We inspect bridges, towers, buildings and storage tanks, and rope crews are slow and costly.
We want a tethered robot that holds itself to the wall by suction, drives over it and shows us the surface.

1. Volume and cost: 50 robots a year. Aim for a works cost of 9,000 euros each, with no more than 25,000 euros of special tooling in all.
2. Surfaces: dry vertical brick, concrete and painted steel, with joints and weld beads up to 3 mm high. It must also drive lengthwise along tanks of 4 m diameter and up, and steer freely on tanks from 12 m.
3. Payload: 6 kg of instruments. Our instrument clamps grip round tube of 22 mm.
4. Motion: at least 8 m/min up a wall with full payload, and turning on the spot.
5. Handling: at most 12 kg without payload and tether, 600 mm wide, and 700 mm long without the camera's support.
6. View: live video of the wall from at least 400 mm off it and 300 mm ahead of the machine, aimed remotely about two axes.
7. Supply: our ground unit gives isolated 380 V DC, 3 kW continuous and 12 A for short peaks, with Ethernet, through 30 m of tether that weighs 35 N.
8. Safety: a stop button on the machine must leave it holding on to the wall. A site line must be able to catch the laden machine after a fall of 0.5 m, with a pull of up to 1,900 N. Fast-moving parts must be out of reach of fingers to ISO 13857.
9. Environment: outdoors; showers will catch it at work.
10. Maker: a small robotics firm with an assembly shop. It buys from local suppliers of castings, plastics, machining, rubber, sheet metal, printing, welding, composites and circuit boards.

**Design reasoning**

**1. Grip for a laden climb**

At the limits, robot and payload weigh 18 kg, or 177 N. The tether adds 35 N, and I allow 20 N for skirt drag and 9 N for rolling: 241 N in all. A dry wall gives a tyre friction of about 0.6, so the tyres need some 400 N. I aim for 430 N on the tyres and 80 N on the skirt. That is 510 N, or 2.6 kPa on the 0.196 m² inside the skirt. Climbing then asks a friction of 241/430 = 0.56.

With the payload's centre some 200 mm off the wall and the rest at 70 mm, the weights tip the robot by 59 × 0.2 + 153 × 0.07 = 22.5 N m. Over the 308 mm wheelbase that moves 73 N from the upper pair of wheels to the lower. On a slanting course one wheel carries up to 150 N.

**2. Moving air instead of a tight seal**

A vacuum pump needs a tight seal, which a 3 mm joint breaks. So fans hold the pressure against a steady leak, estimated at 0.33 m³/s. That is 0.33 × 2,600 = 858 W of air power. Three motors rated 0.22 N m at 35,000 rpm give 3 × 806 W at the shaft, so at full rating the fans need an efficiency of 36%; the supply's 3 kW raises that to about 40%.

One fan of equal area would be about 156 mm across. Three of 90 mm stand in a row and leave 59 mm beside their flanges, where the 54 mm boards fit. The price is that they share one chamber: if one stops, the safety line must take the robot, which on a climb it can't do safely yet.

Each stator is a milled aluminium mount that centres rotor and duct ring within 0.1 mm, because the tip gap is only 0.6 mm.

**3. A skirt that steps over joints**

A continuous lip lifts along its whole length at one bead. I use 64 separate TPU fingers, 1.2 mm thick, each with an HDPE shoe. The shoe's ramps start 4.2 mm up on the inside and on both flanks, and 5.5 mm up on the outside, so a 3 mm bead lifts any finger, whichever way it points. With steep flanks the side fingers would catch on a bead that crosses the course. The ramped flanks make the shoe 16 mm wide and take some 17 mm² from the air gap beside it. Slots of 0.8 mm between the fingers would then pass too little air; at 1.4 mm they give back about 0.6 × 30 = 18 mm² each. With the fans off, shoes clear a flat wall by 0.5 mm. On a 4 m tank the wall falls away by 184²/4,000 = 8.5 mm at the shoe line, and suction bends the fingers down to it.

**4. Wheels that lie flat on a tank**

On a 4 m tank the wall under the tyres leans by asin(236/2,000) = 6.8°. On fixed axles a 70 mm tyre would stand on one edge with 8 mm of air under the other. So each side's two wheels share a rocker beam that tilts up to 15° either way.

A free rocker would fold: two wheels push 215 N at 110 mm from the pivot, or 24 N m. Two M6 bolts at 32 mm radius therefore clamp each rocker, against 370 N each, or 650 N at the most loaded wheel in a turn. The crew sets the angle by hand, which saves two actuators.

**5. Drives inside 600 mm**

With the motors in line with the axles, between rocker and wheel, the width would be at least 2 × (143 + 80 + 16 + 70) = 618 mm: rocker, motor, two bearings, tyre. So the motors lie lengthwise and drive through a 2:1 bevel pair, which gives 542 mm.

- Climbing needs 241 × 0.044/4 = 2.7 N m a wheel on average. The upper pair grips with only 142 × 0.6 = 85 N, which leaves 3.4 N m for each lower wheel. The gearmotor's 2 N m at 70 rpm becomes 3.5 N m rated at 35 rpm, after losses, and 6 N m peak.
- Turning on the spot at a friction of 0.8 needs about 430 × 0.8 × sin 33° × 0.044/4 = 2.1 N m.
- Speed is 35 × π × 0.088 = 9.7 m/min.
- The spring brake holds 0.045 × 142 = 6.4 N m; hanging laden needs 2.3 on average and 2.8 at the lower wheels.
- The outer axle bearing sees 150 × 79/35 = 339 N from the wheel's push, some 130 N more in a turn and 190 N from the gear at peak torque, little for a 6001.

**6. Floor, frames and the safety line**

The floor is 3 mm aluminium plate, because it also spreads the converters' heat. Two 6 mm cross frames stand between the fans and carry the rockers' pins and clamp bolts. Folded 1.5 mm side walls close the bay.

The line's eye sits on an 8 mm arm at the tail. A triangular brace ties that arm to both side walls: each tie carries about 1,760 N on 56 mm², or 31 MPa. An anchor block on the floor alone would load the thin plate in bending.

**7. A camera boom set by hand**

A 14 mm aluminium tube puts the head 476 mm from its root. The root is a friction joint with two rubber linings. It holds about 6 N m with the knob at 1 N m, and the level boom weighs 1.3 N m. Nobody needs to move it during a climb, so a motor there would only add cost and mass. Pan and tilt use servos rated 0.25 N m; a head of about 0.2 kg at 50 mm asks 0.1.

**8. Shell and rail within the tooling budget**

A mould for a shell over 450 mm long would use up most of the 25,000 euros. At 50 a year the shell is sintered in PA12, in three lapped and bonded parts. Moulds go only where numbers pay: 3,200 fingers and 3,200 shoes a year, and 200 tyres.

The payload rail is a loop of 22 × 1 mm stainless tube, since hardened aluminium would crack in bends of 33 mm radius. It stands on four pillars, so the payload never loads the shell.

**9. Supply, cables and the stop button**

Each fan has its own 1,500 W converter to 48 V; a fourth makes 24 V and 5 V. The stop button cuts the wheel bridges, so the brakes fall in while the fans run on. A separate guarded switch cuts the fans.

Wheel cables cross the rocker's pivot line near mid-length, through a window in the beam. The head cable passes under the boom's knuckle and up the tube, with a slack loop for every angle.

**Making**

- Laser-cut aluminium: floor, cross frames, brace and arm; side walls and tail panel are also folded.
- Milled 6061: motor mounts, gear housings and covers, rocker lugs, boom joints. Where one part holds bores that must agree, they are cut in one set-up.
- Turned: axles, sleeves, hubs, pins, rail posts.
- Sintered PA12: shell, nose frame, ducts, head.
- Moulded: fingers, shoes, tyres.
- Bought: motors, rotors, bevel gears, bearings, servos, converters, cameras.

**Assembly and service**

1. Press nuts into the floor; fit frames, pillars, converters and anchor.
2. Build and balance each fan on its mount, then screw it down.
3. Fit boards, walls, tail panel, brace, nose and harness.
4. Turn the robot over; drop each finger's pegs into the floor's holes and screw on the clamp ring.
5. Bolt two finished drives to each rocker and pin it to the frames.
6. Fit shell, rail and boom. Measure the pull-off force before the first climb, and climb on a line from an eye at the nose, which this model still lacks.

One clamp ring frees any finger. A wheel comes off with its cap and one screw.

**Check against the brief**

- Volume and cost: not costed. Few moulds, laser-cut plate and the hand-set joints serve the aim. Before release, parts and the five moulds need quotes.
- Dry walls: 0.56 friction needed; to be tested on each surface. On wet paint, at 0.4, the tyres hold only 172 N: at 10 kg the robot barely climbs empty, and laden it can slip. To hold through a shower, the tyres need a compound that stays clearly above 212/430 = 0.49 on wet paint, which is to be tested.
- Beads of 3 mm: missed by the tyres with full payload, and narrowly even without. A rigid wheel meets the bead at acos(41/44) = 21.3°, and a friction of 0.6 reaches 31°, so the lower pair pulls with only 288 × tan 9.7° = 49 N and the upper with 85 N, of 241 N. Empty, at 10 kg, the pairs pull 42 + 111 = 153 N of 162 N. More suction, grippier tyres or larger wheels must make that up. The skirt passes, by ramps on all four sides of the shoe. With the shoe on the wall the lowest start 3.7 mm up. The flanks, which meet a bead across the course, rise 3.7 mm over 3.8 mm, so it lifts the shoe at any friction below 3.8/3.7 = 1.03. The ramps narrow the air gaps between shoes, and the wider slots make up for that only by estimate: drag and leak are to be measured, and whether that leak still cools the motors.
- Tanks: the tilt is met, 6.8° needed at 4 m and 15° available; the suction there is to be tested. Steering at 12 m is to be tested, as a slanting course lifts or drops each wheel's ground by 3 mm and one may go light. First it must be worked out whether the frame twists that far, and whether the tyres bear a lean of 2.3°, as hand-set rockers fit one heading only; if not, both need joints that give.
- Payload and 22 mm clamps: met by the rail, a 22 mm tube. 6 kg amid its 360 mm side bend it with about 59 × 360/4/331 = 16 MPa, of some 200. Climbing with them hangs on the grip above.
- Speed: 9.7 m/min at rated torque, but not shown laden: the lower wheels need 3.4 of their rated 3.5 N m, on estimated drag. If a measured climb asks more, the gearmotors must grow. Turning: not shown laden on a wall, as the 2.1 N m leave out the weight and sliding tyres may let the robot drop. Both are to be worked out, then tested.
- Mass: about 10 kg by estimate, to be weighed. Width 542 mm, or 554 mm with the rockers at 15°, and length about 600 mm, of 600 and 700 allowed: met.
- View: distances met with the boom at 45°, 483 mm off the wall (400 asked) and 346 mm ahead (300). Remote aiming isn't shown: no stock servo of the 20 mm hollow-shaft size is confirmed yet, and without one the gimbal must be redrawn.
- Supply: not shown yet, even with a cap on the fans. At full rating they would draw 3 × 806/0.79 = 3,060 W, with some 250 W for drives and electronics on top. So each speed controller is set to 17.5 A continuous. With converters of about 92% efficiency that draws 3 × 17.5 × 48/0.92 = 2,740 W, or 2,990 W in all; short peaks of 27 A a fan bring the supply to 11.8 A. Both leave out the tether's loss and pass by less than the estimates may err, so the draw must be measured and the caps lowered to suit, which asks more of the fans. About 79% of the fans' share reaches the shafts, 2,740 × 0.79 = 2,160 W: the fans then need 858/2,160 = 40% efficiency to hold 2.6 kPa, which is to be tested.
- Stop button: met on dry walls, where the tyres hold 430 × 0.6 = 258 N against 212 N, and each brake 6.4 N m against 2.8. Missed on wet paint with full payload: robot and tether weigh 212 N, and the tyres' 172 N and the skirt's 20 N hold only 192 N.
- Fall: missed on a climb. Only a pull straight astern is worked out, and that is to be pull-tested. By estimate the side walls' front feet come near yield, so the frame is inspected after any fall. On a climb the line comes from above and the eye trails below: the taut line would cross rail, payload and boom and turn the robot over. So the nose needs an eye of its own, and arm, brace and wall feet at both ends must be sized for pulls from the side and away from the wall too, with margin to yield; that adds mass.
- ISO 13857: met. The blades lie 20 mm behind outlet slots of 4.4 mm and 27 mm behind the inlet screen. Inside the outlet's grille, the motor leads need a gap in the heat sink. Left open it would be about 10 mm wide, which asks at least 80 mm, so a bar on two spokes splits it into slots of 4.3 and 4.9 mm, which ask 10. The smooth spinner lies 9 mm from the innermost inlet slots. At 4.5 mm wide they would ask 10 mm, so they are 3.8 mm wide, which asks only 2; the next ring lies 13 mm from the spinner and keeps its 4.5 mm.
- Showers: missed on wet paint, where the laden robot can slip until a tyre compound is proven. Against the rain itself foam seals and a breather are fitted; to be tested.

The model that follows has neither the nose's eye and the stronger safety-line parts nor a tyre compound proven on wet paint. Both hold up its release, and so do the grip on beads and the test of the fans under their power cap; drag, leak and cooling must be measured with the ramped shoes and the wider slots before the moulds for shoes and fingers are cut.

design.py (build123d, millimetres) builds the pieces and their assembly, and ends with product, the parts list, where each made piece names the folder of its shop programs. Its other words: bodies: what moves as one, the first standing still; joins: how the copies of a body hold; joints: a tree, each at 0 in the pose drawn; stops: copies that meet at the end of a range; couples: gears, screws, belts and cables; rolls: how it runs on the floor; cables: drawn only; order: each copy with the way it comes from, and how far; show: about six seconds of the product at work; along: threaded on before the wire is fixed; carries: the load of its use; yearly: how many are made in a year; spec: the ratings, loads, sizes and flows of such a product; drives: what moves each axis; tools: tool points with their payload; tolerances: datums, sizes and fits that matter, by piece. Part 1 of 4:

FILE: design.py
"""Tethered wall-climbing inspection robot: three ducted fans, four driven wheels and a camera boom.

z points away from the wall, +y toward the boom, +x to the robot's right.
"""

import functools
import math

from build123d import *


# ---- Main axes
FAN_BORE, FAN_PITCH = 90, 115
WHEEL_D, WHEEL_W, WHEEL_X, WHEEL_Y = 88, 70, 201, 154  # WHEEL_X: the tyre's inner face
AXLE_Z = WHEEL_D / 2
DRIVE_X = 177  # where the motor's axis crosses the axle
PIVOT_X, CAMBER = 126, 15  # each rocker tilts so far either way
BOOM_Y, BOOM_Z, BOOM_ANGLE, BOOM_REACH = 250, 165, 45, 476

# ---- Floor and skirt: radii count from the rectangle through the centres of the four corners
SPINE_X, SPINE_FRONT, SPINE_REAR = 85, 165, -179
FLOOR_Z, FLOOR_T, FLOOR_R, INLET_D = 17, 3, 73, 96
FLOOR_TOP = FLOOR_Z + FLOOR_T
ROOT_R, CLAMP_R, CLAMP_OUT, CLAMP_T = 42, 49, 56, 2  # the skirt's clamp ring
RIVET_R, THROAT_R, SKIRT_R = 99, 102, 108
FINGER_T, FINGER_GAP, MEMBRANE_T, MEMBRANE_X = 1.2, 1.4, 0.5, 151
SHOE_Z, SHOE_H, SHOE_W, SHOE_WEB, HEEL_R, SOLE_RS, SKI_H = 0.5, 4.5, 16, 1.3, 88, (94.5, 100.5), 5  # a skid under each finger's rivet
ROOT_TOP, HEM_Z = FLOOR_Z - MEMBRANE_T, SHOE_Z + SHOE_H
FINGER_LINE = [(ROOT_R, ROOT_TOP - FINGER_T), (57, ROOT_TOP - FINGER_T), (70, 13.5), (HEEL_R, HEM_Z), (THROAT_R, HEM_Z), (SKIRT_R, HEM_Z + 2.5)]  # a finger's underside (r, z)
SIDE_FINGERS, END_FINGERS, CORNER_FINGERS = 14, 6, 6
SIDE_PITCH, END_PITCH, CORNER_PITCH = (SPINE_FRONT - SPINE_REAR) / SIDE_FINGERS, 2 * SPINE_X / END_FINGERS, 90 / CORNER_FINGERS
PEG_D, PEG_H, PEG_RS, RIVET_D = 3, 2.3, (45, 51.5), 3
# The skirt is a throttle and no seal: between shoes and fingers it passes 0.33 m3/s at 2.6 kPa, however smooth the wall.
# That is 22 m/s in each duct, which keeps the blades out of stall and cools motors and floor. Of 510 N of suction the tyres take 430 N and the shoes 80 N.

# ---- Frame
WALL_X, WALL_T, WALL_Y, WALL_TOP, WALL_FOOT, WALL_SHELF, WALL_BEND = 114, 1.5, 177, 98, 128, 154, 1.5
WALL_SCREW_X, WALL_SCREW_YS, WALL_SLOT_Z, WALL_SLOT_W, WALL_SLOT_R = 122, (-160, -90, 0, 90, 160), 86.5, 6.8, 2
UNIT_Z, UNIT_HOLES, UNIT_SIZE = 76, 60, (12, 72, 28)  # the units that hang on the side walls
CABLE_Y, GROMMET_HOLE = 14, 18  # the wheel cables' plugs pass these holes
FRAME_Y, FRAME_T, FRAME_TOP, FRAME_SCREW_XS = FAN_PITCH / 2, 6, 121, (-100, -30, 30, 100)
PIN_D, BUSH_D, LUG_T, LUG_SCREW_Z = 8, 10, 10, 9
QUADRANT_R, QUADRANT_ANGLE, QUADRANT_RIM, QUADRANT_SLOT = 32, 75, 8.5, 6.4
BEAM_X, BEAM_T, BEAM_H, BEAM_Y, BEAM_WINDOW = 135, 8, 30, 170, (84, 16)
LUG_Y = FRAME_Y + FRAME_T / 2

# ---- Closed-cell foam keeps rain out of the bay; each seal is drawn free, into what squeezes it
SQUEEZE = 0.3
WALL_SEAL_T, WALL_SEAL_W, SLOT_SEAL_T, SLOT_SEAL_W, SLOT_GRIP, POST_SEAL_T, FOOT_SEAL_T, FOOT_BOSS_D = 6, 5, 3, 4, 1, 3, 6, 8.5
NOSE_SEAL_T, NOSE_SEAL_W, TAIL_SEAL_T, TAIL_SEAL_W, LID_SEAL_T, LID_SEAL_W, EDGE_GRIP = 6, 8, 2, 7, 3, 3, 0.5

# ---- Wheel drive, from the crossing of its axes: X outward along the axle, -Y along the motor
BOX, BOX_FRONT, BOX_BACK, BOX_R = 19, 21, -31, 4
GEAR_ROOM_D, GEAR_ROOM_END, NOSE_D, NOSE_END = 33, 11, 34, 27
BEARING_D, BEARING_W, AXLE_D, SEAL_D, SEAL_W, SHOULDER_D, SLEEVE_D = 28, 8, 12, 24, 4, 22.5, 16  # 6001-2RS; lip seal 16 x 24 x 4
GASKET_T, COVER_T, COVER_PILOT, COVER_BOSS_D, COVER_SPIGOT_D, SPIGOT_L, SPIGOT_PLAY = 0.5, 4, 4, 36, 12, 2, 0.08
BEARING_SEAT = BEARING_D - 0.02  # N7
COVER_PILOT_D, SLEEVE_BORE, HUB_BORE, KEYWAY_TOP, LEAD_IN = GEAR_ROOM_D - 0.06, AXLE_D + 0.05, AXLE_D + 0.03, AXLE_D / 2 + 1.8, 0.4
COVER_FACE = -BOX - GASKET_T
COVER_END = BEAM_X + BEAM_T - DRIVE_X
COVER_HOLES, BARREL_HOLES, MOUNT_HOLES = 15, 15.5, 8
MODULE, PINION_TEETH, CROWN_TEETH, TOOTH_FACE = 1, 15, 30, 5.5  # after the 71:1 stage in the motor
CROWN_FRONT, CROWN_BACK, PINION_SHOULDER, PINION_BACK = -5, -16, -17.5, -25
PINION_HUB_D, PINION_BEARING_D, PINION_BEARING_W, GEAR_PLAY = 12, 21, 5, 0.1  # 6801-2RS
PINION_SEAT = PINION_SHOULDER - PINION_BEARING_W
SPACER_L = PINION_SEAT - BOX_BACK - GEAR_PLAY
INNER_SEAT, SHIM_T = CROWN_BACK - BEARING_W, 0.2  # the shim is picked to leave GEAR_PLAY at most
MOTOR_D, MOTOR_L, MOTOR_PILOT_D, MOTOR_PILOT_L, MOTOR_CIRCLE, MOTOR_SHAFT_D, PLATE_T = 32, 80, 18, 5, 27, 6, 3
MOTOR_FACE, MOTOR_SINK_D, SHAFT_FLAT = BOX_BACK - PLATE_T, 7, 0.5
BARREL_D, BARREL_WALL, BARREL_FOOT, BARREL_L = 38, 2, 10, 88
KEY, KEY_DEPTH, HUB_KEY_L, GEAR_KEY_L, COLLAR_D = 4, 2.5, 12, 8, 16  # DIN 6885 keys
HUB_D, HUB_WALL, WEB_FROM, WEB_TO, HUB_BOSS_D, SPOKES, SPOKE_W, WINDOW_R = 78, 2, 11, 27, 23, 5, 4, 4.5
HUB_LEAD_IN, EDGE_BREAK = 0.5, 0.3  # the tyre's way on; cut edges that a hand meets
CAP_D, CAP_T = 75, 1.5
CAP_ARMS, CAP_ARM_ARC, CAP_ARM_T, CAP_BARB = 4, 20, 1.3, 0.6
HUB_ROOM_R = HUB_D / 2 - HUB_WALL - 0.5
CAP_GROOVE = (HUB_ROOM_R + 0.8, 10, 4)  # its radius, its depth under the cap and its width
HUB_X = WHEEL_X - DRIVE_X
AXLE_END = HUB_X + WEB_TO - 0.5
HUB_KEY_X, GEAR_KEY_X = HUB_X + (WEB_FROM + WEB_TO) / 2, (CROWN_FRONT + CROWN_BACK) / 2 - 0.5
TREAD_ROWS, TREAD_BLOCKS, TREAD_DEPTH, TYRE_EDGE = 9, 48, 0.9, 2.5

# ---- Fans, heights from the wall
SCREEN_T, FAN_SEAL_T, FLANGE_D, FAN_HOLES, EAR_D = 1.5, 1, 106, 38, 10
SCREEN_RS, SCREEN_SLOT, SCREEN_CORE_SLOT, SCREEN_SPOKES, SCREEN_SPOKE_W = range(15, 46, 6), 4.5, 3.8, 6, 3  # the innermost slots lie 9 from the spinner
BELL_Z = FLOOR_TOP + SCREEN_T + FAN_SEAL_T
SPLIT_Z, EAR_TOP, SHROUD_TOP, DUCT_D, DUCT_COLLAR_D, RING_H = 55, 60, 89.5, 94, 98, 10
RING_Z, RING_PILOT = SPLIT_Z - RING_H / 2 - 0.2, DUCT_D + 0.06
COLLAR_TOP, VANE_T, VANE_FILLET, EAR_FILLET, CUP_HOLE, WELL_SEAL_T = 62, 2, 3.3, 4.3, 12, 5
GRILLE_RS, GRILLE_Z, GRILLE_H, GRILLE_T, GRILLE_SPOKES = (29, 34.5, 40), 78, 2.5, 1.2, 10
LEAD_BAR_R, LEAD_BAR_ARC = 22.9, 36  # guards the heat sink's gap, below the leads
CUP_Z, FAN_MOTOR_Z, CUP_TOP, VANES, BLADES = 60, 63, 67, 5, 12
FAN_MOTOR_D, FAN_MOTOR_L, FAN_MOTOR_CIRCLE, FAN_SHAFT_D, FAN_SHAFT_END = 36, 38, 25, 5, 48
CUP_BORE, FAN_PILOT_L, FIN_R, FINS, FIN_T = FAN_MOTOR_D + 0.8, 2, 27.5, 28, 0.8
LEAD_D, LEAD_YS = 3.4, (-4.5, 0, 4.5)  # the three phases
LEAD_Z = SHROUD_TOP - LEAD_D / 2
ADAPTER_D, ADAPTER_TOP, ADAPTER_SCREW_Z, ADAPTER_SEAT_D, ADAPTER_SEAT_END, ADAPTER_TIP = 16, 58, 53, 8, 36.5, 28
ROTOR_Z, ROTOR_WEB, ROTOR_TOP, ROTOR_HUB_D, TIP_GAP, BLADE_Z = 39, 5, 58.5, 40, 0.6, 53.5
SPINNER_D, SPINNER_L, SPINNER_RIM, SPINNER_PILOT, SPANNER_HOLE = 20, 11, 6, 3, (2.5, 4, 3)  # the holes' diameter, depth and height
CONE_Z, CONE_D, CONE_TOP = 95, 41, 119

# ---- Shell: plans are (z, half width, rear, front, corner radius)
SKIN = 2
SHELL_PLANS = [(28, 142, -236, 222, 57), (72, 137, -230, 217, 55), (97, 125, -219, 208, 50), (108, 113, -208, 200, 45)]
DECK_PLAN = (126, 57, -176, 172, 20)
HIP_Z, DECK_Z, FOOT_TOP = SHELL_PLANS[-1][0], DECK_PLAN[0], SHELL_PLANS[0][0]
WING_KNEE, WING_X, WING_Z, WING_Y = 128, 155, 101, 180
FACET_Y, FACET_DROP = 118, 6  # each wing's front corner is folded down
WING_SCREW_X, WING_SCREW_PITCH, WING_SCREW_Z = 148, 103, 102
WELL_D, WELL_Z, WELL_BLEND = 104, 93, 8
BOSS_X, BOSS_TOP, BOSS_SEAT = 41, 130, 127.5
OPENING_X, NOSE_X, NOSE_Y, NOSE_Z, NOTCH_X = 82, 55, 231, 165, 33
NOSE_LINE = [(132, 124), (190, 139), (196, NOSE_Z)]  # the nose's back (y, z)
NOSE_SCREW_Y, NOSE_SCREW_ZS, NOSE_TOP_SCREW_X = 226, (42, 60, 108), 41
TAIL_X, TAIL_Y, TAIL_Z, TAIL_SCREW_Y, TAIL_SCREW_ZS = 62, -251, 101, -241, (40, 58)
DESK_PLANS = [(TAIL_Z - 3, 60, -239, -160, 6), (122, 52, -225, -160, 6)]
DESK_Z = DESK_PLANS[1][0]
STOP_AT, STOP_HOLE = (-33, -204), 22.4
DISPLAY_AT, DISPLAY_SIZE, DISPLAY_Z, BROW_W, BROW_H = (15, -204), (58, 31, 5), 111, 5, 4
STRIP_Y, STRIP_SIZE, LAMP_XS = -243, (109, 12, 1.5), (-43, -2, 20, 42)
CORNER_R, CORNER_W, CORNER_ARC, CORNER_T = 64.5, 11, 44, 4
SEAM_Y, LAP, LAP_X, BOND = WING_Y - SKIN, 6, 116, 0.2  # the shell is longer than the sintering bed, so it is bonded from three parts, lapped under the rail's cross bars

# ---- Rail
RAIL_D, RAIL_WALL, RAIL_X, RAIL_Y, RAIL_Z, RAIL_R = 22, 1, 87.5, 180, 155, 33  # thin stainless tube, as aluminium cracks in so tight a bend
POST_X, POST_D, POST_FOOT_D, POST_Z, POST_STEP, POST_TOP, POST_BORE, POST_FLOOR, PILLAR_D = 61, 14, 18, 106, 141, 197, 11, 8, 12
POST_Y = RAIL_Y - RAIL_R + math.sqrt(RAIL_R**2 - (POST_X - RAIL_X + RAIL_R) ** 2)
ROPE_LUG_X, ROPE_LUG_T, ROPE_LUG_H = 12.5, 6, 22

# ---- Nose frame, aerials and tail fittings
TOWER_Y, FORK_Z, POD_X, POD_Y, POD_Z = 200, 146, 56, 262, 52
NOSE_FEET = [(x, y) for x in (-32, 32) for y in (178, 200)]
AERIAL_X, AERIAL_Y, AERIAL_Z, AERIAL_TOP, AERIAL_D = 96, 244, 118, 241, 10
GUARD_Y, GUARD_T, GUARD_W, GUARD_SCREW_X, GUARD_SCREW_DZ, GUARD_LUG_T = 234, 4, 12, 63, 14, 6
NOSE_CAMERA_Z, NOSE_CAMERA_Y, NOSE_WINDOW_D = 90, POD_Y - 15, 20
TROUGH_X, TROUGH_Y, TROUGH_Z, BOOM_SOCKET_AT, BOOM_PLUG = 3, 211, 122, (30, 104), (14, 22)  # the head cable's way under the knuckle; how far out and up it leaves its plug
BULKHEAD_Y = TOWER_Y - NOSE_SEAL_T * (1 - SQUEEZE)
PANEL_Y, PANEL_T, PANEL_BEND, PANEL_FLANGE = -249, 2, 2, 17
TETHER_AT, PAYLOAD_AT, PORT_Z, PORT_XS = (-32, 70), (48, 58), 82, LAMP_XS[1:]
EARTH_AT, FLOOR_EARTH_AT, WALL_EARTH_AT, STUD_HOLE, TAG_T, TAG_L = (-52, 38), (-66, -204), (105, 46), 4, 0.8, 14
BREATHER_AT = (40, 36)  # the bay's lowest wall in a climb
ANCHOR_X, ANCHOR_FOOT_T, ANCHOR_FRONT, ANCHOR_RISER, ANCHOR_TOP = 15, 9, -176, 16, 48
ANCHOR_SCREW_YS, ANCHOR_SCREW_X, PANEL_SCREW_Z = (-184, -198, -212), 7, 26
ANCHOR_BACK = PANEL_Y + PANEL_T
ARM_T, ARM_PAD_D, ARM_NECK, EYE_Y, EYE_SHANK, STRAIN_Y = 8, 38, 13, -292, 13, -268  # the tether's strength member is clamped under the screw at STRAIN_Y
ARM_SCREW_Y = ANCHOR_BACK + ANCHOR_RISER / 2
ARM_TOP = ANCHOR_TOP + ARM_T
BRACE_W, BRACE_STRUT_Y, BRACE_SCREW_YS, BRACE_PAD = 7, -172.5, (-165, -157), 14

# ---- Boom, from its pivot: Y along the tube
TUBE_D, TUBE_WALL, TUBE_Z, TUBE_FROM, TUBE_L, CABLE_WAY = 14, 1.5, 9, 26, 402, 6
KNUCKLE_W, KNUCKLE_R, KNUCKLE_END, KNUCKLE_WALL, KNUCKLE_EAR, KNUCKLE_EDGE = 22, 18, 60, 10.5, 30, 2
KNUCKLE_SCREWS, KNUCKLE_SINK = [(43, 23.5), (54, 23.5)], (7.5, 4)
SLIT, SLIT_SAW_D, SLIT_CENTRE = 1.5, 50, (52, 37)
PIVOT_D, STOP_PIN_R, STOP_PIN_D, STOP_PIN_L, PIN_PRESS = 8, 12, 4, 36, 0.03
FRICTION_D, FRICTION_BORE, FRICTION_T, FORK_LEAD_IN = 32, 17, 1, 1
FORK_X, FORK_R, FORK_BACK, FORK_BASE_FRONT, FORK_BASE_T = 19, 19, 201, 228, 8
FORK_GAP, PIVOT_BORE, TUBE_SEAT, NOTCH_W = KNUCKLE_W / 2 + FRICTION_T, PIVOT_D + 0.05, TUBE_D + 0.05, CABLE_WAY + 0.6
FORK_SCREWS, FORK_CABLE_Y = [(x, y) for x in (-7.5, 7.5) for y in (206, 222)], 215
KNOB_D, KNOB_L = 30, 26

# ---- Gimbal and head, from the tilt axis
TIP_D, TIP_FROM, TIP_TO, TIP_FLOOR, TIP_SCREW = 20, -66, -41, 3, (-60, 12)
TIP_EAR_X, TIP_EAR_END, TIP_EAR_TOP, TIP_ROOM_D, TIP_SLIT_CENTRE = 6.5, -54, 16, 13.2, (-60, 30)
TIP_BUSH_D, LINER_L = 5, TUBE_FROM + KNUCKLE_R  # nylon lines both cable ways
TUBE_END = TUBE_FROM + TUBE_L - BOOM_REACH
SERVO_D, SERVO_L, HORN_D, HORN_T, HORN_CIRCLE, SERVO_BORE = 20, 21, 13, 2.5, 9, 4
NECK_D, GIMBAL_D, GIMBAL_X, TRUNNION_D = 24, 28, 24.5, 4
TILT_SEAT, TILT_BEARING_W = 9.05, 4
CHEEK_X, CHEEK_T, CHEEK_R, CHEEK_SCREWS = 25.5, 3, 13, [(23, 19), (23, -13)]
HEAD_L, HEAD_W, HEAD_Y, HEAD_BOTTOM, HEAD_TOP, LID_T = 114, 40, 50, -25, 25, 2
HEAD_LUG = (13, 15.5, -20)  # its inner face, back and underside
LID_SCREW_X, LID_SCREW_Y, LID_BOSS_D, HEAD_LAMP_X, CAMERA_EAR, CAMERA_SEAT = 24, 34.5, 8, 36, 17, -9
WINDOW_INSET, WINDOW_T = 5, 1.5

# ---- Electrics
BOARD_T, BOARD_CORNER, BAY_X = 1.6, 2, 83
BOARD_SIZE, BOARD_HOLES, BOARD_Z = (54, 100), (46, 92), FLOOR_Z + 8
CONTROL_AT, DRIVER_AT = (-BAY_X, 0), (-BAY_X, -118)
COMPUTER_AT, COMPUTER_Z = (-BAY_X, 139), FLOOR_Z + 16  # its sockets face aft, level with the cross frame's window
POWER_AT, POWER_SIZE, POWER_HOLES, POWER_Z = (0, -199), (100, 58), (90, 36), FLOOR_Z + 20
PAD_AT, PAD_SIZE = (7, 3), (12, 84)  # under the bridges, from the driver board's middle
COMPUTER_SIZE, COMPUTER_HOLES, SOCKET_XS, SOCKET_Y = (56, 85), (49, 58), (-18, 0, 18), -52.5
CONVERTER_X, CONVERTER_SIZE, CONVERTER_HOLES = 78, (36, 92, 14), 80
SINK_W, SINK_BASE, SINK_H, SINK_FINS, SINK_PITCH = 50, 1, 6, 19, 3.8
BARBS = [(-48, 47), (-48, 68)]
# Plugs and ports on the boards, from each board's middle
POWER_PLUGS = {"inlet": (0, -19), "drives": (-27, 16), "fans": [(x, 16) for x in (27, 9, -9)]}
DRIVER_PLUGS = {"supply": (0, -44), "payload": (-14.5, -38), "link": (-16, 0), "wheels": [(20, y) for y in (30, 10, -10, -30)]}
CONTROL_PLUGS = {"supply": (-10, -45), "panel": (9, -45), "link": (-16, 0), "computer": (-11, 45), "head": (9, 45), "fans": [(22, y) for y in (-30, -16, -2)], "sensors": [(17, 15), (17, 27)]}

# ---- Threads: pitch by diameter
PITCH = {2: 0.4, 2.5: 0.45, 3: 0.5, 4: 0.7, 5: 0.8, 6: 1, 8: 1.25}
CLEARANCE = {2: 2.4, 2.5: 2.9, 3: 3.4, 4: 4.5, 5: 5.5, 6: 6.6}
CLINCH_HOLE = {3: 4.2, 4: 5.4, 5: 6.4}
# Depths of the blind threads
FRAME_THREAD, PILLAR_THREAD, ARM_THREAD, PANEL_THREAD, LUG_THREAD = 7, 12, 11, 9, 9.5
COVER_THREAD, BARREL_THREAD, AXLE_THREAD, BRACE_THREAD = 7, 8.5, 12, 9.5

RIGHT, LEFT, AHEAD, ASTERN, UP, DOWN = (1, 0, 0), (-1, 0, 0), (0, 1, 0), (0, -1, 0), (0, 0, 1), (0, 0, -1)
ON_BASE = (Align.CENTER, Align.CENTER, Align.MIN)
CUT = Mode.SUBTRACT
SIDES = (1, -1)


# ======== Features

def aim(point, way, across=None):
    """A place at point whose z points along way."""
    return Location(Plane(point, across or (AHEAD if abs(way[0]) > 0.5 else RIGHT), way))


def polar(r, angle, centre=(0, 0)):
    return centre[0] + r * math.cos(math.radians(angle)), centre[1] + r * math.sin(math.radians(angle))


def ring_of(d, count, start=0):
    return [polar(d / 2, start + 360 * k / count) for k in range(count)]


def corners_of(width, length, centre=(0, 0)):
    return [(centre[0] + u * width / 2, centre[1] + v * length / 2) for u in SIDES for v in SIDES]


def level(points, z):
    return [(x, y, z) for x, y in points]


def mirrored(half):
    """A symmetric outline from its right half."""
    return half + [(-u, *rest) for u, *rest in reversed(half)]


def outline(corners, plane=Plane.XY):
    """A sketch through corners (u, v) or (u, v, radius)."""
    with BuildSketch() as sketch:
        Polygon(*[corner[:2] for corner in corners], align=None)
        for u, v, *radius in corners:
            if radius:
                fillet(sketch.vertices().sort_by_distance((u, v, 0))[0], radius[0])
    return plane * sketch.sketch


def plan(z, half, rear, front, radius, inset=0):
    """A level rectangle with round corners."""
    with BuildSketch(Plane((0, (rear + front) / 2, z))) as sketch:
        RectangleRounded(2 * (half - inset), front - rear - 2 * inset, radius - inset)
    return sketch.sketch


def track(r, z):
    """The line that runs round the skirt at r, filled."""
    return plan(z, SPINE_X + r, SPINE_REAR - r, SPINE_FRONT + r, r)


def across_x(x):
    """The plane (y, z) at x."""
    return Plane.YZ.offset(x)


def across_y(y):
    """The plane (x, z) at y."""
    return Plane.XZ.offset(-y)


def rod(points, way, d, length, mode=Mode.ADD):
    with Locations(*[aim(point, way) for point in points]):
        Cylinder(d / 2, length, align=ON_BASE, mode=mode)


def drill(points, way, d, depth):
    rod(points, way, d, depth, CUT)


def core_depth(d, depth):
    return depth + 3 * PITCH[d]


def tap(points, way, d, depth):
    """Blind threads, and the core holes under them."""
    drill(points, way, d, depth)
    drill(points, way, d - PITCH[d], core_depth(d, depth))


def lead_in(points, way, d):
    """Chamfers the mouths of holes that go in along way."""
    with Locations(*[aim(point, way) for point in points]):
        Cone(d / 2 + LEAD_IN, d / 2, LEAD_IN, align=ON_BASE, mode=CUT)


def block(x0, x1, y0, y1, z0, z1, mode=Mode.ADD):
    with Locations(((x0 + x1) / 2, (y0 + y1) / 2, (z0 + z1) / 2)):
        Box(abs(x1 - x0), abs(y1 - y0), abs(z1 - z0), mode=mode)


def spun(profile, mode=Mode.ADD, arc=360):
    """A profile (r, z) revolved about z."""
    revolve(outline(profile, Plane.XZ), Axis.Z, arc, mode=mode)


def prism(corners, radius, z0, z1, mode=Mode.ADD):
    extrude(outline(ring_of(2 * radius, corners), Plane.XY.offset(z0)), z1 - z0, UP, mode=mode)


def hexagon(flats, z0, z1, mode=Mode.ADD):
    prism(6, flats / math.sqrt(3), z0, z1, mode)


def arc_slot(centre, r, start, sweep, width, mode=Mode.ADD):
    SlotArc(Edge.make_circle(r, Plane((*centre, 0)), start, start + sweep), width, mode=mode)


# ======== Places

def slanted_side(side, y, z, top_x, top_z, inset=0):
    """A place on the leaning side of the nose or the tail, its z pointing outward."""
    lean = math.atan2(OPENING_X - top_x, top_z - FLOOR_TOP)
    x = OPENING_X - (z - FLOOR_TOP) * math.tan(lean)
    return aim((side * x, y, z), (side * math.cos(lean), 0, math.sin(lean))) * Pos(0, 0, -inset)


def arch(top_x, top_z, inset, radius, bottom=FLOOR_TOP):
    """The section (x, z) of the nose or the tail, inset from its skin."""
    slope = (OPENING_X - top_x) / (top_z - FLOOR_TOP)
    half = lambda z: OPENING_X - (z - FLOOR_TOP) * slope - inset * math.hypot(1, slope)
    return mirrored([(half(bottom), bottom), (half(top_z - inset), top_z - inset, radius)])


def on_plan(places, r):
    return [tuple((at * Pos(r, 0, 0)).position)[:2] for at in places]


def side_places(steps):
    return [Location((s * SPINE_X, SPINE_REAR + k * SIDE_PITCH, 0), 90 - 90 * s) for s in SIDES for k in steps]


def end_places(steps):
    return [Location((k * END_PITCH - SPINE_X, y, 0), turn) for y, turn in ((SPINE_FRONT, 90), (SPINE_REAR, -90)) for k in steps]


def corner_places(steps):
    centres = [(SPINE_X, SPINE_FRONT), (-SPINE_X, SPINE_FRONT), (-SPINE_X, SPINE_REAR), (SPINE_X, SPINE_REAR)]
    return [Location((*centre, 0), 90 * n + k * CORNER_PITCH) for n, centre in enumerate(centres) for k in steps]


SIDE_PLACES = side_places([k + 0.5 for k in range(SIDE_FINGERS)])
END_PLACES = end_places([k + 0.5 for k in range(END_FINGERS)])
CORNER_PLACES = corner_places([k + 0.5 for k in range(CORNER_FINGERS)])
FINGER_PLACES = SIDE_PLACES + END_PLACES + CORNER_PLACES
PEGS = [peg for r in PEG_RS for peg in on_plan(FINGER_PLACES, r)]
SKIRT_SCREWS = on_plan(side_places((1, 4, 7, 10, 13)) + end_places((0, 2, 4, 6)) + corner_places((2, 4)), CLAMP_R)  # each between two fingers
CORNERS = corner_places([CORNER_FINGERS / 2])
FAN_YS = (-FAN_PITCH, 0, FAN_PITCH)
FAN_EARS = corners_of(2 * FAN_HOLES, 2 * FAN_HOLES)
FAN_SCREWS = [(x, y + fan) for fan in FAN_YS for x, y in FAN_EARS]
WALL_SCREWS = [(s * WALL_SCREW_X, y) for s in SIDES for y in WALL_SCREW_YS]
FRAME_SCREWS = [(x, s * FRAME_Y) for s in SIDES for x in FRAME_SCREW_XS]
WING_SCREWS = [(s * WING_SCREW_X, k * WING_SCREW_PITCH) for s in SIDES for k in (-1, 0, 1)]
DECK_SCREWS = corners_of(2 * BOSS_X, 2 * FRAME_Y)
POSTS = corners_of(2 * POST_X, 2 * POST_Y)
UNIT_SCREWS = [fan + s * UNIT_HOLES / 2 for fan in FAN_YS for s in SIDES]
BRACE_Z, BRACE_HOLES = ARM_TOP + ARM_T / 2, [f * y for f in SIDES for y in BRACE_SCREW_YS]  # one wall serves both sides; the front pair is plugged
CONVERTER_SCREWS = [(CONVERTER_X, fan + s * CONVERTER_HOLES / 2) for fan in FAN_YS for s in SIDES]
BOARD_SCREWS = corners_of(*BOARD_HOLES, CONTROL_AT) + corners_of(*BOARD_HOLES, DRIVER_AT)
POWER_SCREWS = corners_of(*POWER_HOLES, POWER_AT)
COMPUTER_SCREWS = corners_of(*COMPUTER_HOLES, COMPUTER_AT)
NOSE_SCREWS = [slanted_side(s, NOSE_SCREW_Y, z, NOSE_X, NOSE_Z) for s in SIDES for z in NOSE_SCREW_ZS] + [Pos(s * NOSE_TOP_SCREW_X, NOSE_SCREW_Y, NOSE_Z) for s in SIDES]
TAIL_SCREWS = [slanted_side(s, TAIL_SCREW_Y, z, TAIL_X, TAIL_Z) for s in SIDES for z in TAIL_SCREW_ZS]
GUARD_SCREWS = [(s * GUARD_SCREW_X, GUARD_Y + GUARD_T, AERIAL_Z + k * GUARD_SCREW_DZ) for s in SIDES for k in SIDES]
CAMBER_BOLT = polar(QUADRANT_R, QUADRANT_ANGLE)  # from the rocker's pivot
HALF_TURNS = [Rot(0, 0, 0), Rot(0, 0, 180)]  # right side, left side
# Right front, right rear, left front, left rear
DRIVES = [Location((s * DRIVE_X, f * WHEEL_Y, AXLE_Z), turn) for s, f, turn in ((1, 1, (0, 0, 0)), (1, -1, (180, 0, 0)), (-1, 1, (0, 180, 0)), (-1, -1, (0, 0, 180)))]
PIVOTS = [turn * aim((PIVOT_X, f * LUG_Y, AXLE_Z), (0, f, 0)) for turn in HALF_TURNS for f in SIDES]  # z points away from the middle
BOOM = Location((0, BOOM_Y, BOOM_Z), (BOOM_ANGLE, 0, 0))
TIP = BOOM * Pos(0, BOOM_REACH, TUBE_Z)
HEAD = TIP * Rot(-BOOM_ANGLE, 0, 0)
SERVOS = [TIP * aim((0, TIP_TO + HORN_T, 0), ASTERN), TIP * aim((CHEEK_X - HORN_T, 0, 0), RIGHT, UP)]  # pan, tilt


# ======== Shell

@functools.cache
def shell_form(t):
    """The shell as one solid, inset by t; an inset form runs on past the open sides."""
    past, hip = 5 * t, SHELL_PLANS[-1]
    slope = (HIP_Z - WING_Z) / (WING_X - WING_KNEE)
    hip_plan = plan(HIP_Z - 0.8 * t, *hip[1:], 0.8 * t)
    with BuildPart() as deck:
        loft([hip_plan, plan(DECK_Z - t, *DECK_PLAN[1:], 0.15 * t)], ruled=True)
    with BuildPart() as nose:
        back = [(y + t * k, z - t, *r) for (y, z), k, r in zip(NOSE_LINE, (0.2, 0.8, 0.8), ((), (8 + t,), (5 - t,)))]
        extrude(outline([(back[0][0], FLOOR_TOP - past), *back, (NOSE_Y + past, NOSE_Z - t), (NOSE_Y + past, FLOOR_TOP - past)], Plane.YZ), OPENING_X + 5, both=True)
        extrude(outline(arch(NOSE_X, NOSE_Z, t, 7 - t, FLOOR_TOP - past), across_y(0)), NOSE_Y + past, AHEAD, mode=Mode.INTERSECT)
    with BuildPart() as desk:
        loft([plan(z - t, *rest, t) for z, *rest in DESK_PLANS], ruled=True)
        fillet(desk.edges().group_by(Axis.Z)[-1], 3 - t)
    with BuildPart() as wings:
        extrude(outline(mirrored([(WING_X + past, FLOOR_TOP - past), (WING_X + past, WING_Z - t - past * slope), (WING_KNEE, HIP_Z - t, 20 - t)]), Plane.XZ), WING_Y - t, both=True)
        for s in SIDES:
            fall = (s * (slope + FACET_DROP / (WING_X - WING_KNEE)), FACET_DROP / (WING_Y - FACET_Y), 1)
            split(bisect_by=Plane((s * WING_X, FACET_Y, WING_Z - t), z_dir=fall), keep=Keep.BOTTOM)
    with BuildPart() as form:
        loft([*[plan(*row, 1.05 * t) for row in SHELL_PLANS[:-1]], hip_plan])
        extrude(plan(*SHELL_PLANS[0], 1.05 * t) if t else track(FLOOR_R, FOOT_TOP), FOOT_TOP - FLOOR_TOP + past, DOWN)
        add(deck.part)
        add(wings.part)
        add(nose.part)
        extrude(outline(arch(TAIL_X, TAIL_Z, t, 4 - t, FLOOR_TOP - past), across_y(TAIL_Y - past)), 80, AHEAD)
        add(desk.part)
    return form.part


def under_skin(y0, y1, depth):
    """The room inside the deck between y0 and y1, from depth under the skin downward."""
    with BuildPart() as room:
        add(Pos(0, 0, -depth) * shell_form(SKIN))
        block(-LAP_X, LAP_X, y0, y1, WING_Z, NOSE_Z, Mode.INTERSECT)
    return room.part


def nose_opening():
    """The way from the bay into the nose frame (x, z)."""
    top = FORK_Z - 11
    return arch(OPENING_X - (OPENING_X - NOSE_X) * (top + SKIN + NOSE_SEAL_W - FLOOR_TOP) / (NOSE_Z - FLOOR_TOP), top + SKIN + NOSE_SEAL_W, SKIN + NOSE_SEAL_W, 3, FLOOR_Z)


FOOT_CHANNEL = (SHELL_PLANS[0][4] + 0.5, FLOOR_R - SKIN)
BRANCH_XS, BRANCH_YS = (OPENING_X - SKIN - 0.3, SPINE_X + 53), (BULKHEAD_Y - 2 * SKIN, BULKHEAD_Y + SKIN)  # the front foot seals run on under the bulkhead to the nose seal
POST_POCKET, POST_SEAL_Z = POST_FOOT_D + 0.8, POST_Z - POST_SEAL_T * (1 - SQUEEZE)


@functools.cache
def whole_shell():
    outer = shell_form(0)
    with BuildPart() as bulkhead:  # bears on the nose seal
        block(-WING_X, WING_X, BULKHEAD_Y - SKIN, BULKHEAD_Y, FLOOR_TOP, NOSE_Z)
        block(-NOTCH_X - SKIN, NOTCH_X + SKIN, NOSE_LINE[1][0], BULKHEAD_Y, FLOOR_TOP, NOSE_Z)
        extrude(outline(nose_opening(), across_y(BULKHEAD_Y)), 10, ASTERN, mode=CUT)
    with BuildPart() as roots:  # of the laps
        for f in SIDES:
            block(-LAP_X, LAP_X, f * SEAM_Y, f * WING_Y, WING_Z, NOSE_Z)
            add(under_skin(f * SEAM_Y, f * WING_Y, SKIN), mode=CUT)
    with BuildPart() as inside:  # all that stands inside the skin and ends at it
        for y in FAN_YS:
            with Locations((0, y, WELL_Z)):
                Cone(DUCT_COLLAR_D / 2 - 1.5, WELL_D / 2 + 6, 50, align=ON_BASE)
        rod(level(POSTS, POST_Z - 4), UP, POST_FOOT_D + 5, 50)
        rod(level(DECK_SCREWS, FRAME_TOP), UP, 10, 10)
        rod(level(WING_SCREWS, WALL_TOP), UP, 10, 10)
        for s in SIDES:
            for f in SIDES:
                block(s * (WALL_X + 0.4), s * (WING_X - 5), f * (WING_Y - SKIN), f * WING_Y, FLOOR_TOP, HIP_Z - 1)
            block(s * (LAP_X + 0.5), s * (WALL_X + WALL_SEAL_T - 0.5), -SEAM_Y, SEAM_Y, WALL_TOP + WALL_SEAL_W * (1 - SQUEEZE), HIP_Z - 1)  # presses the wall seal
        add([bulkhead.part, roots.part])
        with Locations((*DISPLAY_AT, DISPLAY_Z - SKIN)):
            Box(DISPLAY_SIZE[0] + 4, DISPLAY_SIZE[1] + 4, 20, align=ON_BASE)
        add(outer, mode=Mode.INTERSECT)
    with BuildPart() as hollow:  # the corner feet are channels for the foot seals, with a boss at each screw
        extrude(track(FOOT_CHANNEL[1], FLOOR_TOP), FOOT_SEAL_T * (1 - SQUEEZE), UP)
        extrude(track(FOOT_CHANNEL[0], FLOOR_TOP), 10, UP, mode=CUT)
        block(-200, 200, -WING_Y - SKIN, WING_Y + SKIN, 0, 40, CUT)
        block(-OPENING_X - 2, OPENING_X + 2, -300, 300, 0, 40, CUT)
        drill(level(on_plan(CORNERS, CORNER_R), 0), UP, FOOT_BOSS_D, 40)
        for s in SIDES:
            block(*[s * x for x in BRANCH_XS], *BRANCH_YS, FLOOR_TOP, FLOOR_TOP + FOOT_SEAL_T * (1 - SQUEEZE))
    with BuildPart() as shell:
        add(outer)
        add(shell_form(SKIN), mode=CUT)
        add(inside.part)
        add(hollow.part, mode=CUT)
        with Locations(*level(DECK_SCREWS, DECK_Z - 0.5)):
            add(make_turned([(0, 0), (11.5, 0), (6.5, BOSS_TOP - DECK_Z + 0.5, 5), (0, BOSS_TOP - DECK_Z + 0.5)]))
        brow = DISPLAY_AT[1] + DISPLAY_SIZE[1] / 2 + 0.3  # shades the display
        extrude(outline([(brow, DESK_Z - 1), (brow, DESK_Z + BROW_H, 1), (brow + BROW_W - 2, DESK_Z + BROW_H, 1.5), (brow + BROW_W, DESK_Z - 1)], across_x(DISPLAY_AT[0])), DISPLAY_SIZE[0] / 2, both=True)
        well = [(0, WELL_Z - 1), (FAN_BORE / 2, WELL_Z - 1), (FAN_BORE / 2, WELL_Z + 2), (WELL_D / 2 - 0.5, DECK_Z - 2.5, WELL_BLEND), (WELL_D / 2 + 1.5, DECK_Z + 0.5), (WELL_D / 2 + 3, DECK_Z + 14), (0, DECK_Z + 14)]
        for y in FAN_YS:
            revolve(outline(well, across_y(y)), Axis((0, y, 0), UP), mode=CUT)
        block(-NOTCH_X, NOTCH_X, NOSE_LINE[1][0] - 2, NOSE_Y, FORK_Z, NOSE_Z, CUT)
        drill(level(POSTS, POST_SEAL_Z), UP, POST_POCKET, 70)
        drill(level(POSTS, POST_SEAL_Z), DOWN, PILLAR_D + 1, 3)
        drill(level(DECK_SCREWS, FRAME_TOP), UP, CLEARANCE[3], 10)
        drill(level(DECK_SCREWS, BOSS_SEAT), UP, 6.5, 5)
        drill(level(WING_SCREWS, WALL_TOP), UP, CLEARANCE[3], 10)
        drill(level(WING_SCREWS, WING_SCREW_Z), UP, 6.5, 5)
        drill(level(on_plan(CORNERS, CORNER_R), FLOOR_TOP), UP, 5, 10)
        with Locations(*NOSE_SCREWS, *TAIL_SCREWS):
            Cylinder(CLEARANCE[3] / 2, 3 * SKIN, mode=CUT)
        drill([(*STOP_AT, DESK_Z - 5)], UP, STOP_HOLE, 10)
        with Locations((*DISPLAY_AT, DISPLAY_Z)):
            Box(DISPLAY_SIZE[0] + 0.6, DISPLAY_SIZE[1] + 0.6, 20, align=ON_BASE, mode=CUT)
            Box(16, 10, 10, mode=CUT)
        drill([(x, STRIP_Y, TAIL_Z - 3) for x in LAMP_XS], UP, 5.4, 5)
    return shell.part


def make_shell_deck():
    with BuildPart() as deck:
        add(whole_shell())
        block(-200, 200, -SEAM_Y, SEAM_Y, WELL_Z - 1, NOSE_Z, Mode.INTERSECT)
    return deck.part


def shell_end(f):
    reach = (f * (SEAM_Y - LAP), f * SEAM_Y)
    with BuildPart() as lap:  # runs under the deck from wall seal to wall seal
        add(under_skin(*reach, BOND))
        add(under_skin(*reach, SKIN), mode=CUT)
        drill(level(POSTS, WING_Z), UP, POST_FOOT_D + 5 + 2 * BOND, 70)
    with BuildPart() as end:
        add(whole_shell())
        block(-200, 200, f * SEAM_Y, f * 300, 0, NOSE_Z + 1, Mode.INTERSECT)
        add(lap.part)
    return end.part


def make_shell_nose():
    return shell_end(1)


def make_shell_tail():
    return shell_end(-1)


def make_corner_clamp():
    with BuildPart() as clamp:
        with BuildSketch():
            arc_slot((0, 0), CORNER_R, -CORNER_ARC / 2, CORNER_ARC, CORNER_W)
        extrude(amount=CORNER_T)
        fillet(clamp.edges().group_by(Axis.Z)[-1], 1.2)
        drill([(CORNER_R, 0, 0)], UP, CLEARANCE[3], CORNER_T)
        drill([(CORNER_R, 0, 2)], UP, 6.5, CORNER_T)
    return clamp.part


def make_lamp_strip():
    with BuildPart() as strip:
        with BuildSketch():
            RectangleRounded(*STRIP_SIZE[:2], 1.5)
        extrude(amount=STRIP_SIZE[2])
        drill([(x, 0, 0) for x in LAMP_XS], UP, 5.2, STRIP_SIZE[2])
    return strip.part


# ======== Seals of the bay

def make_wall_seal():
    """Stuck to a side wall: over its shelf and down both ends; drawn in (y, z)."""
    end, top = SEAM_Y + WALL_SEAL_W * SQUEEZE, WALL_TOP + WALL_SEAL_W
    leg, foot, shelf = end - WALL_SEAL_W, FLOOR_TOP + WALL_T, WALL_TOP - WALL_T
    with BuildPart() as seal:
        extrude(outline(mirrored([(WALL_Y, WALL_TOP), (WALL_Y, shelf), (leg, shelf, WALL_BEND), (leg, foot, WALL_BEND), (WALL_Y, foot), (WALL_Y, FLOOR_TOP), (end, FLOOR_TOP), (end, top, 1)])), WALL_SEAL_T, UP)
    return seal.part


def make_slot_seal():
    """Closes a side wall's slot round the cross frame; drawn in (y, z)."""
    grip = FRAME_T / 2 - SLOT_GRIP
    edge, saddle = grip + SLOT_SEAL_W, AXLE_Z + QUADRANT_R + QUADRANT_RIM - EDGE_GRIP
    with BuildPart() as seal:
        extrude(outline(mirrored([(grip, saddle), (grip, FLOOR_TOP, 2), (edge, FLOOR_TOP), (edge, WALL_SLOT_Z + 4, 3)])), SLOT_SEAL_T, UP)
    return seal.part


def make_post_seal():
    return make_ring(PILLAR_D, POST_POCKET - 0.2, POST_SEAL_T)


def foot_seal(spine):
    """Lies in the channel of a corner's foot, about that corner's centre."""
    inner, outer = FOOT_CHANNEL
    with BuildPart() as seal:
        add(make_ring(2 * inner + 0.6, 2 * outer - 0.6, FOOT_SEAL_T))
        block(0, outer, WING_Y + SKIN - abs(spine), outer, 0, FOOT_SEAL_T, Mode.INTERSECT)
        drill([(*polar(CORNER_R, 45), 0)], UP, FOOT_BOSS_D, FOOT_SEAL_T)
    return seal.part


def make_front_foot_seal():
    with BuildPart() as seal:
        add(foot_seal(SPINE_FRONT))
        block(*[x - SPINE_X for x in BRANCH_XS], *[y - SPINE_FRONT for y in BRANCH_YS], 0, FOOT_SEAL_T)
    return seal.part


def make_rear_foot_seal():
    return foot_seal(SPINE_REAR)


def make_nose_seal():
    """Between the nose frame's back and the shell's bulkhead; drawn in (x, z)."""
    with BuildPart() as seal:
        extrude(outline(arch(NOSE_X, NOSE_Z, SKIN + 0.3, 5)), NOSE_SEAL_T, UP)
        extrude(outline(nose_opening()), NOSE_SEAL_T, UP, mode=CUT)
        block(-OPENING_X, OPENING_X, FORK_Z, NOSE_Z, 0, NOSE_SEAL_T, CUT)
    return seal.part


def make_tail_seal():
    """Frames the tail panel, over its bend reliefs, and grips the anchor arm; drawn in (x, z)."""
    with BuildPart() as seal:
        with BuildSketch():
            add(outline(arch(TAIL_X, TAIL_Z, SKIN - EDGE_GRIP, 2.5, FLOOR_TOP - EDGE_GRIP)))
            add(outline(arch(TAIL_X, TAIL_Z, SKIN + TAIL_SEAL_W, 1.5, FLOOR_TOP + TAIL_SEAL_W)), mode=CUT)
            add(outline(mirrored([(ARM_NECK + 5, FLOOR_TOP), (ARM_NECK + 5, ARM_TOP + 5, 3)])))
            with Locations((0, ANCHOR_TOP + ARM_T / 2)):
                Rectangle(2 * ARM_NECK - EDGE_GRIP, ARM_T - EDGE_GRIP, mode=CUT)
            with Locations(*[(s * ANCHOR_SCREW_X, PANEL_SCREW_Z) for s in SIDES]):
                Circle(4, mode=CUT)
        extrude(amount=TAIL_SEAL_T)
    return seal.part


# ======== Rail

def make_rail_half():
    with BuildPart() as rail:
        with BuildLine() as path:
            FilletPolyline((RAIL_X, 0), (RAIL_X, RAIL_Y), (-RAIL_X, RAIL_Y), (-RAIL_X, 0), radius=RAIL_R)
        with BuildSketch(Plane((RAIL_X, 0, 0), RIGHT, AHEAD)):
            Circle(RAIL_D / 2)
            Circle(RAIL_D / 2 - RAIL_WALL, mode=CUT)
        sweep(path=path.line)
        drill([(s * POST_X, POST_Y, -RAIL_D) for s in SIDES], UP, POST_D + 0.2, 2 * RAIL_D)
    return rail.part


def post_skin():
    step, top = POST_STEP - POST_Z, POST_TOP - POST_Z
    return [(POST_FOOT_D / 2 - 0.5, 0), (POST_FOOT_D / 2, 0.5), (POST_FOOT_D / 2, step - 2), (POST_D / 2, step), (POST_D / 2, top - 0.5), (POST_D / 2 - 0.5, top)]


def make_rail_post():
    with BuildPart() as post:
        spun([(0, 0), *post_skin(), (0, POST_TOP - POST_Z)])
        drill([(0, 0, POST_FLOOR)], UP, POST_BORE, POST_TOP)
        drill([(0, 0, 0)], UP, CLEARANCE[5], POST_FLOOR)
    return post.part


def make_rope_lug():
    """Rides on the rail's rear bar; its origin is that bar's axis."""
    with BuildPart() as lug:
        with BuildSketch():
            with Locations((0, ROPE_LUG_H)):
                Circle(9)
            Polygon((-10, 6), (10, 6), (9, ROPE_LUG_H), (-9, ROPE_LUG_H), align=None)
            Circle(RAIL_D / 2 + 0.05, mode=CUT)
            with Locations((0, ROPE_LUG_H)):
                Circle(4, mode=CUT)
        extrude(amount=ROPE_LUG_T)
    return lug.part


# ======== Skirt

def finger_section(lift=0, thickness=FINGER_T):
    return [(r, z + lift) for r, z in FINGER_LINE] + [(r, z + lift + thickness) for r, z in reversed(FINGER_LINE)]


def finger_holes(notches):
    """Two tapered pegs that set a finger straight in the floor, the rivet's hole and a notch at each edge for the clamp screws."""
    r = PEG_D / 2
    with Locations(*[(at, 0, ROOT_TOP) for at in PEG_RS]):
        add(make_turned([(0, 0), (r, 0), (r, PEG_H - 0.9), (r - 0.5, PEG_H), (0, PEG_H)]))
    drill([(RIVET_R, 0, 0)], UP, RIVET_D + 0.1, FLOOR_Z)
    drill(level(notches, 0), UP, CLEARANCE[3] + 0.4, FLOOR_Z)


def straight_finger(pitch):
    with BuildPart() as finger:
        extrude(outline(finger_section(), Plane.XZ), (pitch - FINGER_GAP) / 2, both=True)
        finger_holes([(CLAMP_R, s * pitch / 2) for s in SIDES])
    return finger.part


def make_side_finger():
    return straight_finger(SIDE_PITCH)


def make_end_finger():
    return straight_finger(END_PITCH)


def make_corner_finger():
    apex = FINGER_GAP / 2 / math.sin(math.radians(CORNER_PITCH / 2))
    with BuildPart() as finger:
        revolve(outline(finger_section(), Plane.XZ.rotated((0, 0, -CORNER_PITCH))), Axis.Z, 2 * CORNER_PITCH)
        extrude(outline([(apex, 0), *[polar(2 * SKIRT_R, s * CORNER_PITCH / 2, (apex, 0)) for s in SIDES]]), FLOOR_TOP, UP, mode=Mode.INTERSECT)
        finger_holes([polar(CLAMP_R, s * CORNER_PITCH / 2) for s in SIDES])
    return finger.part


def make_skirt_shoe():
    """A skid with a ramp each way; the finger's upturned tip keeps it straight, and the rivet's head lies 1.4 inside its sole."""
    half, web, top = SHOE_W / 2, HEM_Z - SHOE_WEB, FINGER_LINE[-1][1]
    with BuildPart() as shoe:
        extrude(outline([*FINGER_LINE[3:], (SKIRT_R, SHOE_Z + SKI_H), *[(r, SHOE_Z, 4) for r in reversed(SOLE_RS)], (HEEL_R, HEM_Z - 0.8)], Plane.XZ), half, both=True)
        extrude(outline(mirrored([(half - 4, SHOE_Z), (half - 0.2, HEM_Z - 0.8), (half, top)]), Plane.YZ), SKIRT_R, RIGHT, mode=Mode.INTERSECT)  # the flanks' ramps, for beads across the course
        drill([(RIVET_R, 0, 0)], UP, RIVET_D + 0.1, HEM_Z)
        with Locations((RIVET_R, 0, 0)):
            Cone(2.9, 2.75, web, align=ON_BASE, mode=CUT)
    return shoe.part


def make_skirt_membrane():
    """A flat ring between floor and fingers: it seals their roots and pegs, and the outside air presses its free rim onto them."""
    with BuildPart() as membrane:
        extrude(track(FLOOR_R, 0), MEMBRANE_T, UP)
        extrude(track(ROOT_R - 1, 0), MEMBRANE_T, UP, mode=CUT)
        block(-MEMBRANE_X, MEMBRANE_X, SPINE_REAR - FLOOR_R, SPINE_FRONT + FLOOR_R, 0, MEMBRANE_T, Mode.INTERSECT)  # room for the drives to drop
        drill(level(PEGS, 0), UP, PEG_D, MEMBRANE_T)
        drill(level(SKIRT_SCREWS, 0), UP, CLEARANCE[3], MEMBRANE_T)
    return membrane.part

def make_clamp_ring():
    with BuildPart() as ring:
        extrude(track(CLAMP_OUT, 0), CLAMP_T, UP)
        extrude(track(ROOT_R, 0), CLAMP_T, UP, mode=CUT)
        drill(level(SKIRT_SCREWS, 0), UP, CLEARANCE[3] + 0.2, CLAMP_T)
    return ring.part


# ======== Frame

def make_floor():
    through = lambda points, d: drill(level(points, 0), UP, d, FLOOR_T)
    with BuildPart() as floor:
        extrude(track(FLOOR_R, 0), FLOOR_T, UP)
        for s in SIDES:  # room for the drives to drop
            extrude(outline([(s * x, y, 3) for x, y in corners_of(40, 2 * WALL_Y, (SPINE_X + CLAMP_OUT + 20, 0))[:2] + corners_of(40, 2 * WALL_Y, (SPINE_X + CLAMP_OUT + 20, 0))[:1:-1]]), FLOOR_T, UP, mode=CUT)
        through([(0, y) for y in FAN_YS], INLET_D)
        through(PEGS, PEG_D + 0.3)
        through(SKIRT_SCREWS + FAN_SCREWS + BOARD_SCREWS + POWER_SCREWS + COMPUTER_SCREWS + on_plan(CORNERS, CORNER_R), CLINCH_HOLE[3])
        through(BARBS, CLINCH_HOLE[5])
        through([FLOOR_EARTH_AT], STUD_HOLE)
        through(WALL_SCREWS + FRAME_SCREWS + CONVERTER_SCREWS, CLEARANCE[3] + 0.2)
        through(NOSE_FEET, CLEARANCE[4] + 0.3)
        through(POSTS + [(0, y) for y in ANCHOR_SCREW_YS], CLEARANCE[5])
    return floor.part


SHELF_MITRE = [(WALL_SHELF, FACET_Y - 2), (WALL_SHELF, WALL_Y), (WING_KNEE, WALL_Y)]  # clears the wing's folded corner


def make_side_wall():
    web, r, big = WALL_X - WALL_T, WALL_BEND, WALL_BEND + WALL_T
    section = [(WALL_FOOT, FLOOR_TOP), (web, FLOOR_TOP, big), (web, WALL_TOP, big), (WALL_SHELF, WALL_TOP), (WALL_SHELF, WALL_TOP - WALL_T),
               (WALL_X, WALL_TOP - WALL_T, r), (WALL_X, FLOOR_TOP + WALL_T, r), (WALL_FOOT, FLOOR_TOP + WALL_T)]
    slot = outline(mirrored([(WALL_SLOT_W / 2, FLOOR_TOP), (WALL_SLOT_W / 2, WALL_SLOT_Z, WALL_SLOT_R)]), Plane.YZ)
    with BuildPart() as wall:
        extrude(outline(section, Plane.XZ), WALL_Y, both=True)
        for f in SIDES:  # the cross frames pass here
            extrude(Pos(web, f * FRAME_Y) * slot, WALL_FOOT - web, RIGHT, mode=CUT)
            extrude(outline([(x, f * y) for x, y in SHELF_MITRE], Plane.XY.offset(WALL_TOP)), WALL_T, DOWN, mode=CUT)
        drill([(WALL_SCREW_X, y, FLOOR_TOP) for y in WALL_SCREW_YS], UP, CLINCH_HOLE[3], WALL_T)
        drill(level(WING_SCREWS[:3], WALL_TOP), DOWN, CLINCH_HOLE[3], WALL_T)
        drill([(web, y, UNIT_Z) for y in UNIT_SCREWS], RIGHT, CLEARANCE[3], WALL_T)
        drill([(web, f * CABLE_Y, AXLE_Z) for f in SIDES], RIGHT, GROMMET_HOLE, WALL_T)
        drill([(web, *WALL_EARTH_AT)], RIGHT, STUD_HOLE, WALL_T)
        drill([(web, y, BRACE_Z) for y in BRACE_HOLES], RIGHT, CLEARANCE[4], WALL_T)
    return wall.part


def cross_frame_sketch():
    """Stands across the floor between two fans; its ears carry the rockers' pins and camber slots."""
    web = WALL_X - WALL_T
    half = [(web, FLOOR_TOP), (web, AXLE_Z - 12, 3), (PIVOT_X, AXLE_Z - 8), (PIVOT_X, AXLE_Z + 8), (PIVOT_X + 2, AXLE_Z + 20), (PIVOT_X + 2, AXLE_Z + QUADRANT_R), (PIVOT_X, AXLE_Z + QUADRANT_R + QUADRANT_RIM),
            (web - 8, AXLE_Z + QUADRANT_R + QUADRANT_RIM, 3), (BOSS_X + 7, FRAME_TOP, 3), (BOSS_X - 6, FRAME_TOP, 3), (BOSS_X - 14, FRAME_TOP - 20, 6)]
    with BuildSketch() as frame:
        add(outline(mirrored(half)))
        for s in SIDES:
            with Locations((s * PIVOT_X, AXLE_Z)):
                Circle(8)
            start = 90 - s * (90 - QUADRANT_ANGLE) - CAMBER
            arc_slot((s * PIVOT_X, AXLE_Z), QUADRANT_R, start, 2 * CAMBER, 2 * QUADRANT_RIM)
            arc_slot((s * PIVOT_X, AXLE_Z), QUADRANT_R, start + 0.35, 2 * CAMBER - 0.7, QUADRANT_SLOT, CUT)
            add(outline([(s * x, z, 5) for x, z in ((48, 31), (103, 31), (103, 75), (48, 108))]), mode=CUT)
        add(outline(mirrored([(39, 34, 5), (39, 92, 5)])), mode=CUT)
    return frame.sketch


def make_cross_frame():
    with BuildPart() as frame:
        extrude(Plane.XZ * cross_frame_sketch(), FRAME_T / 2, both=True)
        drill([(s * PIVOT_X, -FRAME_T, AXLE_Z) for s in SIDES], AHEAD, PIN_D, 2 * FRAME_T)
        lead_in([(s * PIVOT_X, FRAME_T / 2, AXLE_Z) for s in SIDES], ASTERN, PIN_D)
        tap([(x, 0, FLOOR_TOP) for x in FRAME_SCREW_XS], UP, 3, FRAME_THREAD)
        tap([(s * BOSS_X, 0, FRAME_TOP) for s in SIDES], DOWN, 3, FRAME_THREAD)
    return frame.part


def pillar_skin():
    r, top = PILLAR_D / 2, POST_Z - FLOOR_TOP
    return [(r - 0.5, 0), (r, 0.5), (r, top - 0.5), (r - 0.5, top)]


def make_rail_pillar():
    top = POST_Z - FLOOR_TOP
    with BuildPart() as pillar:
        spun([(0, 0), *pillar_skin(), (0, top)])
        tap([(0, 0, 0)], UP, 5, PILLAR_THREAD)
        tap([(0, 0, top)], DOWN, 5, PILLAR_THREAD)
    return pillar.part
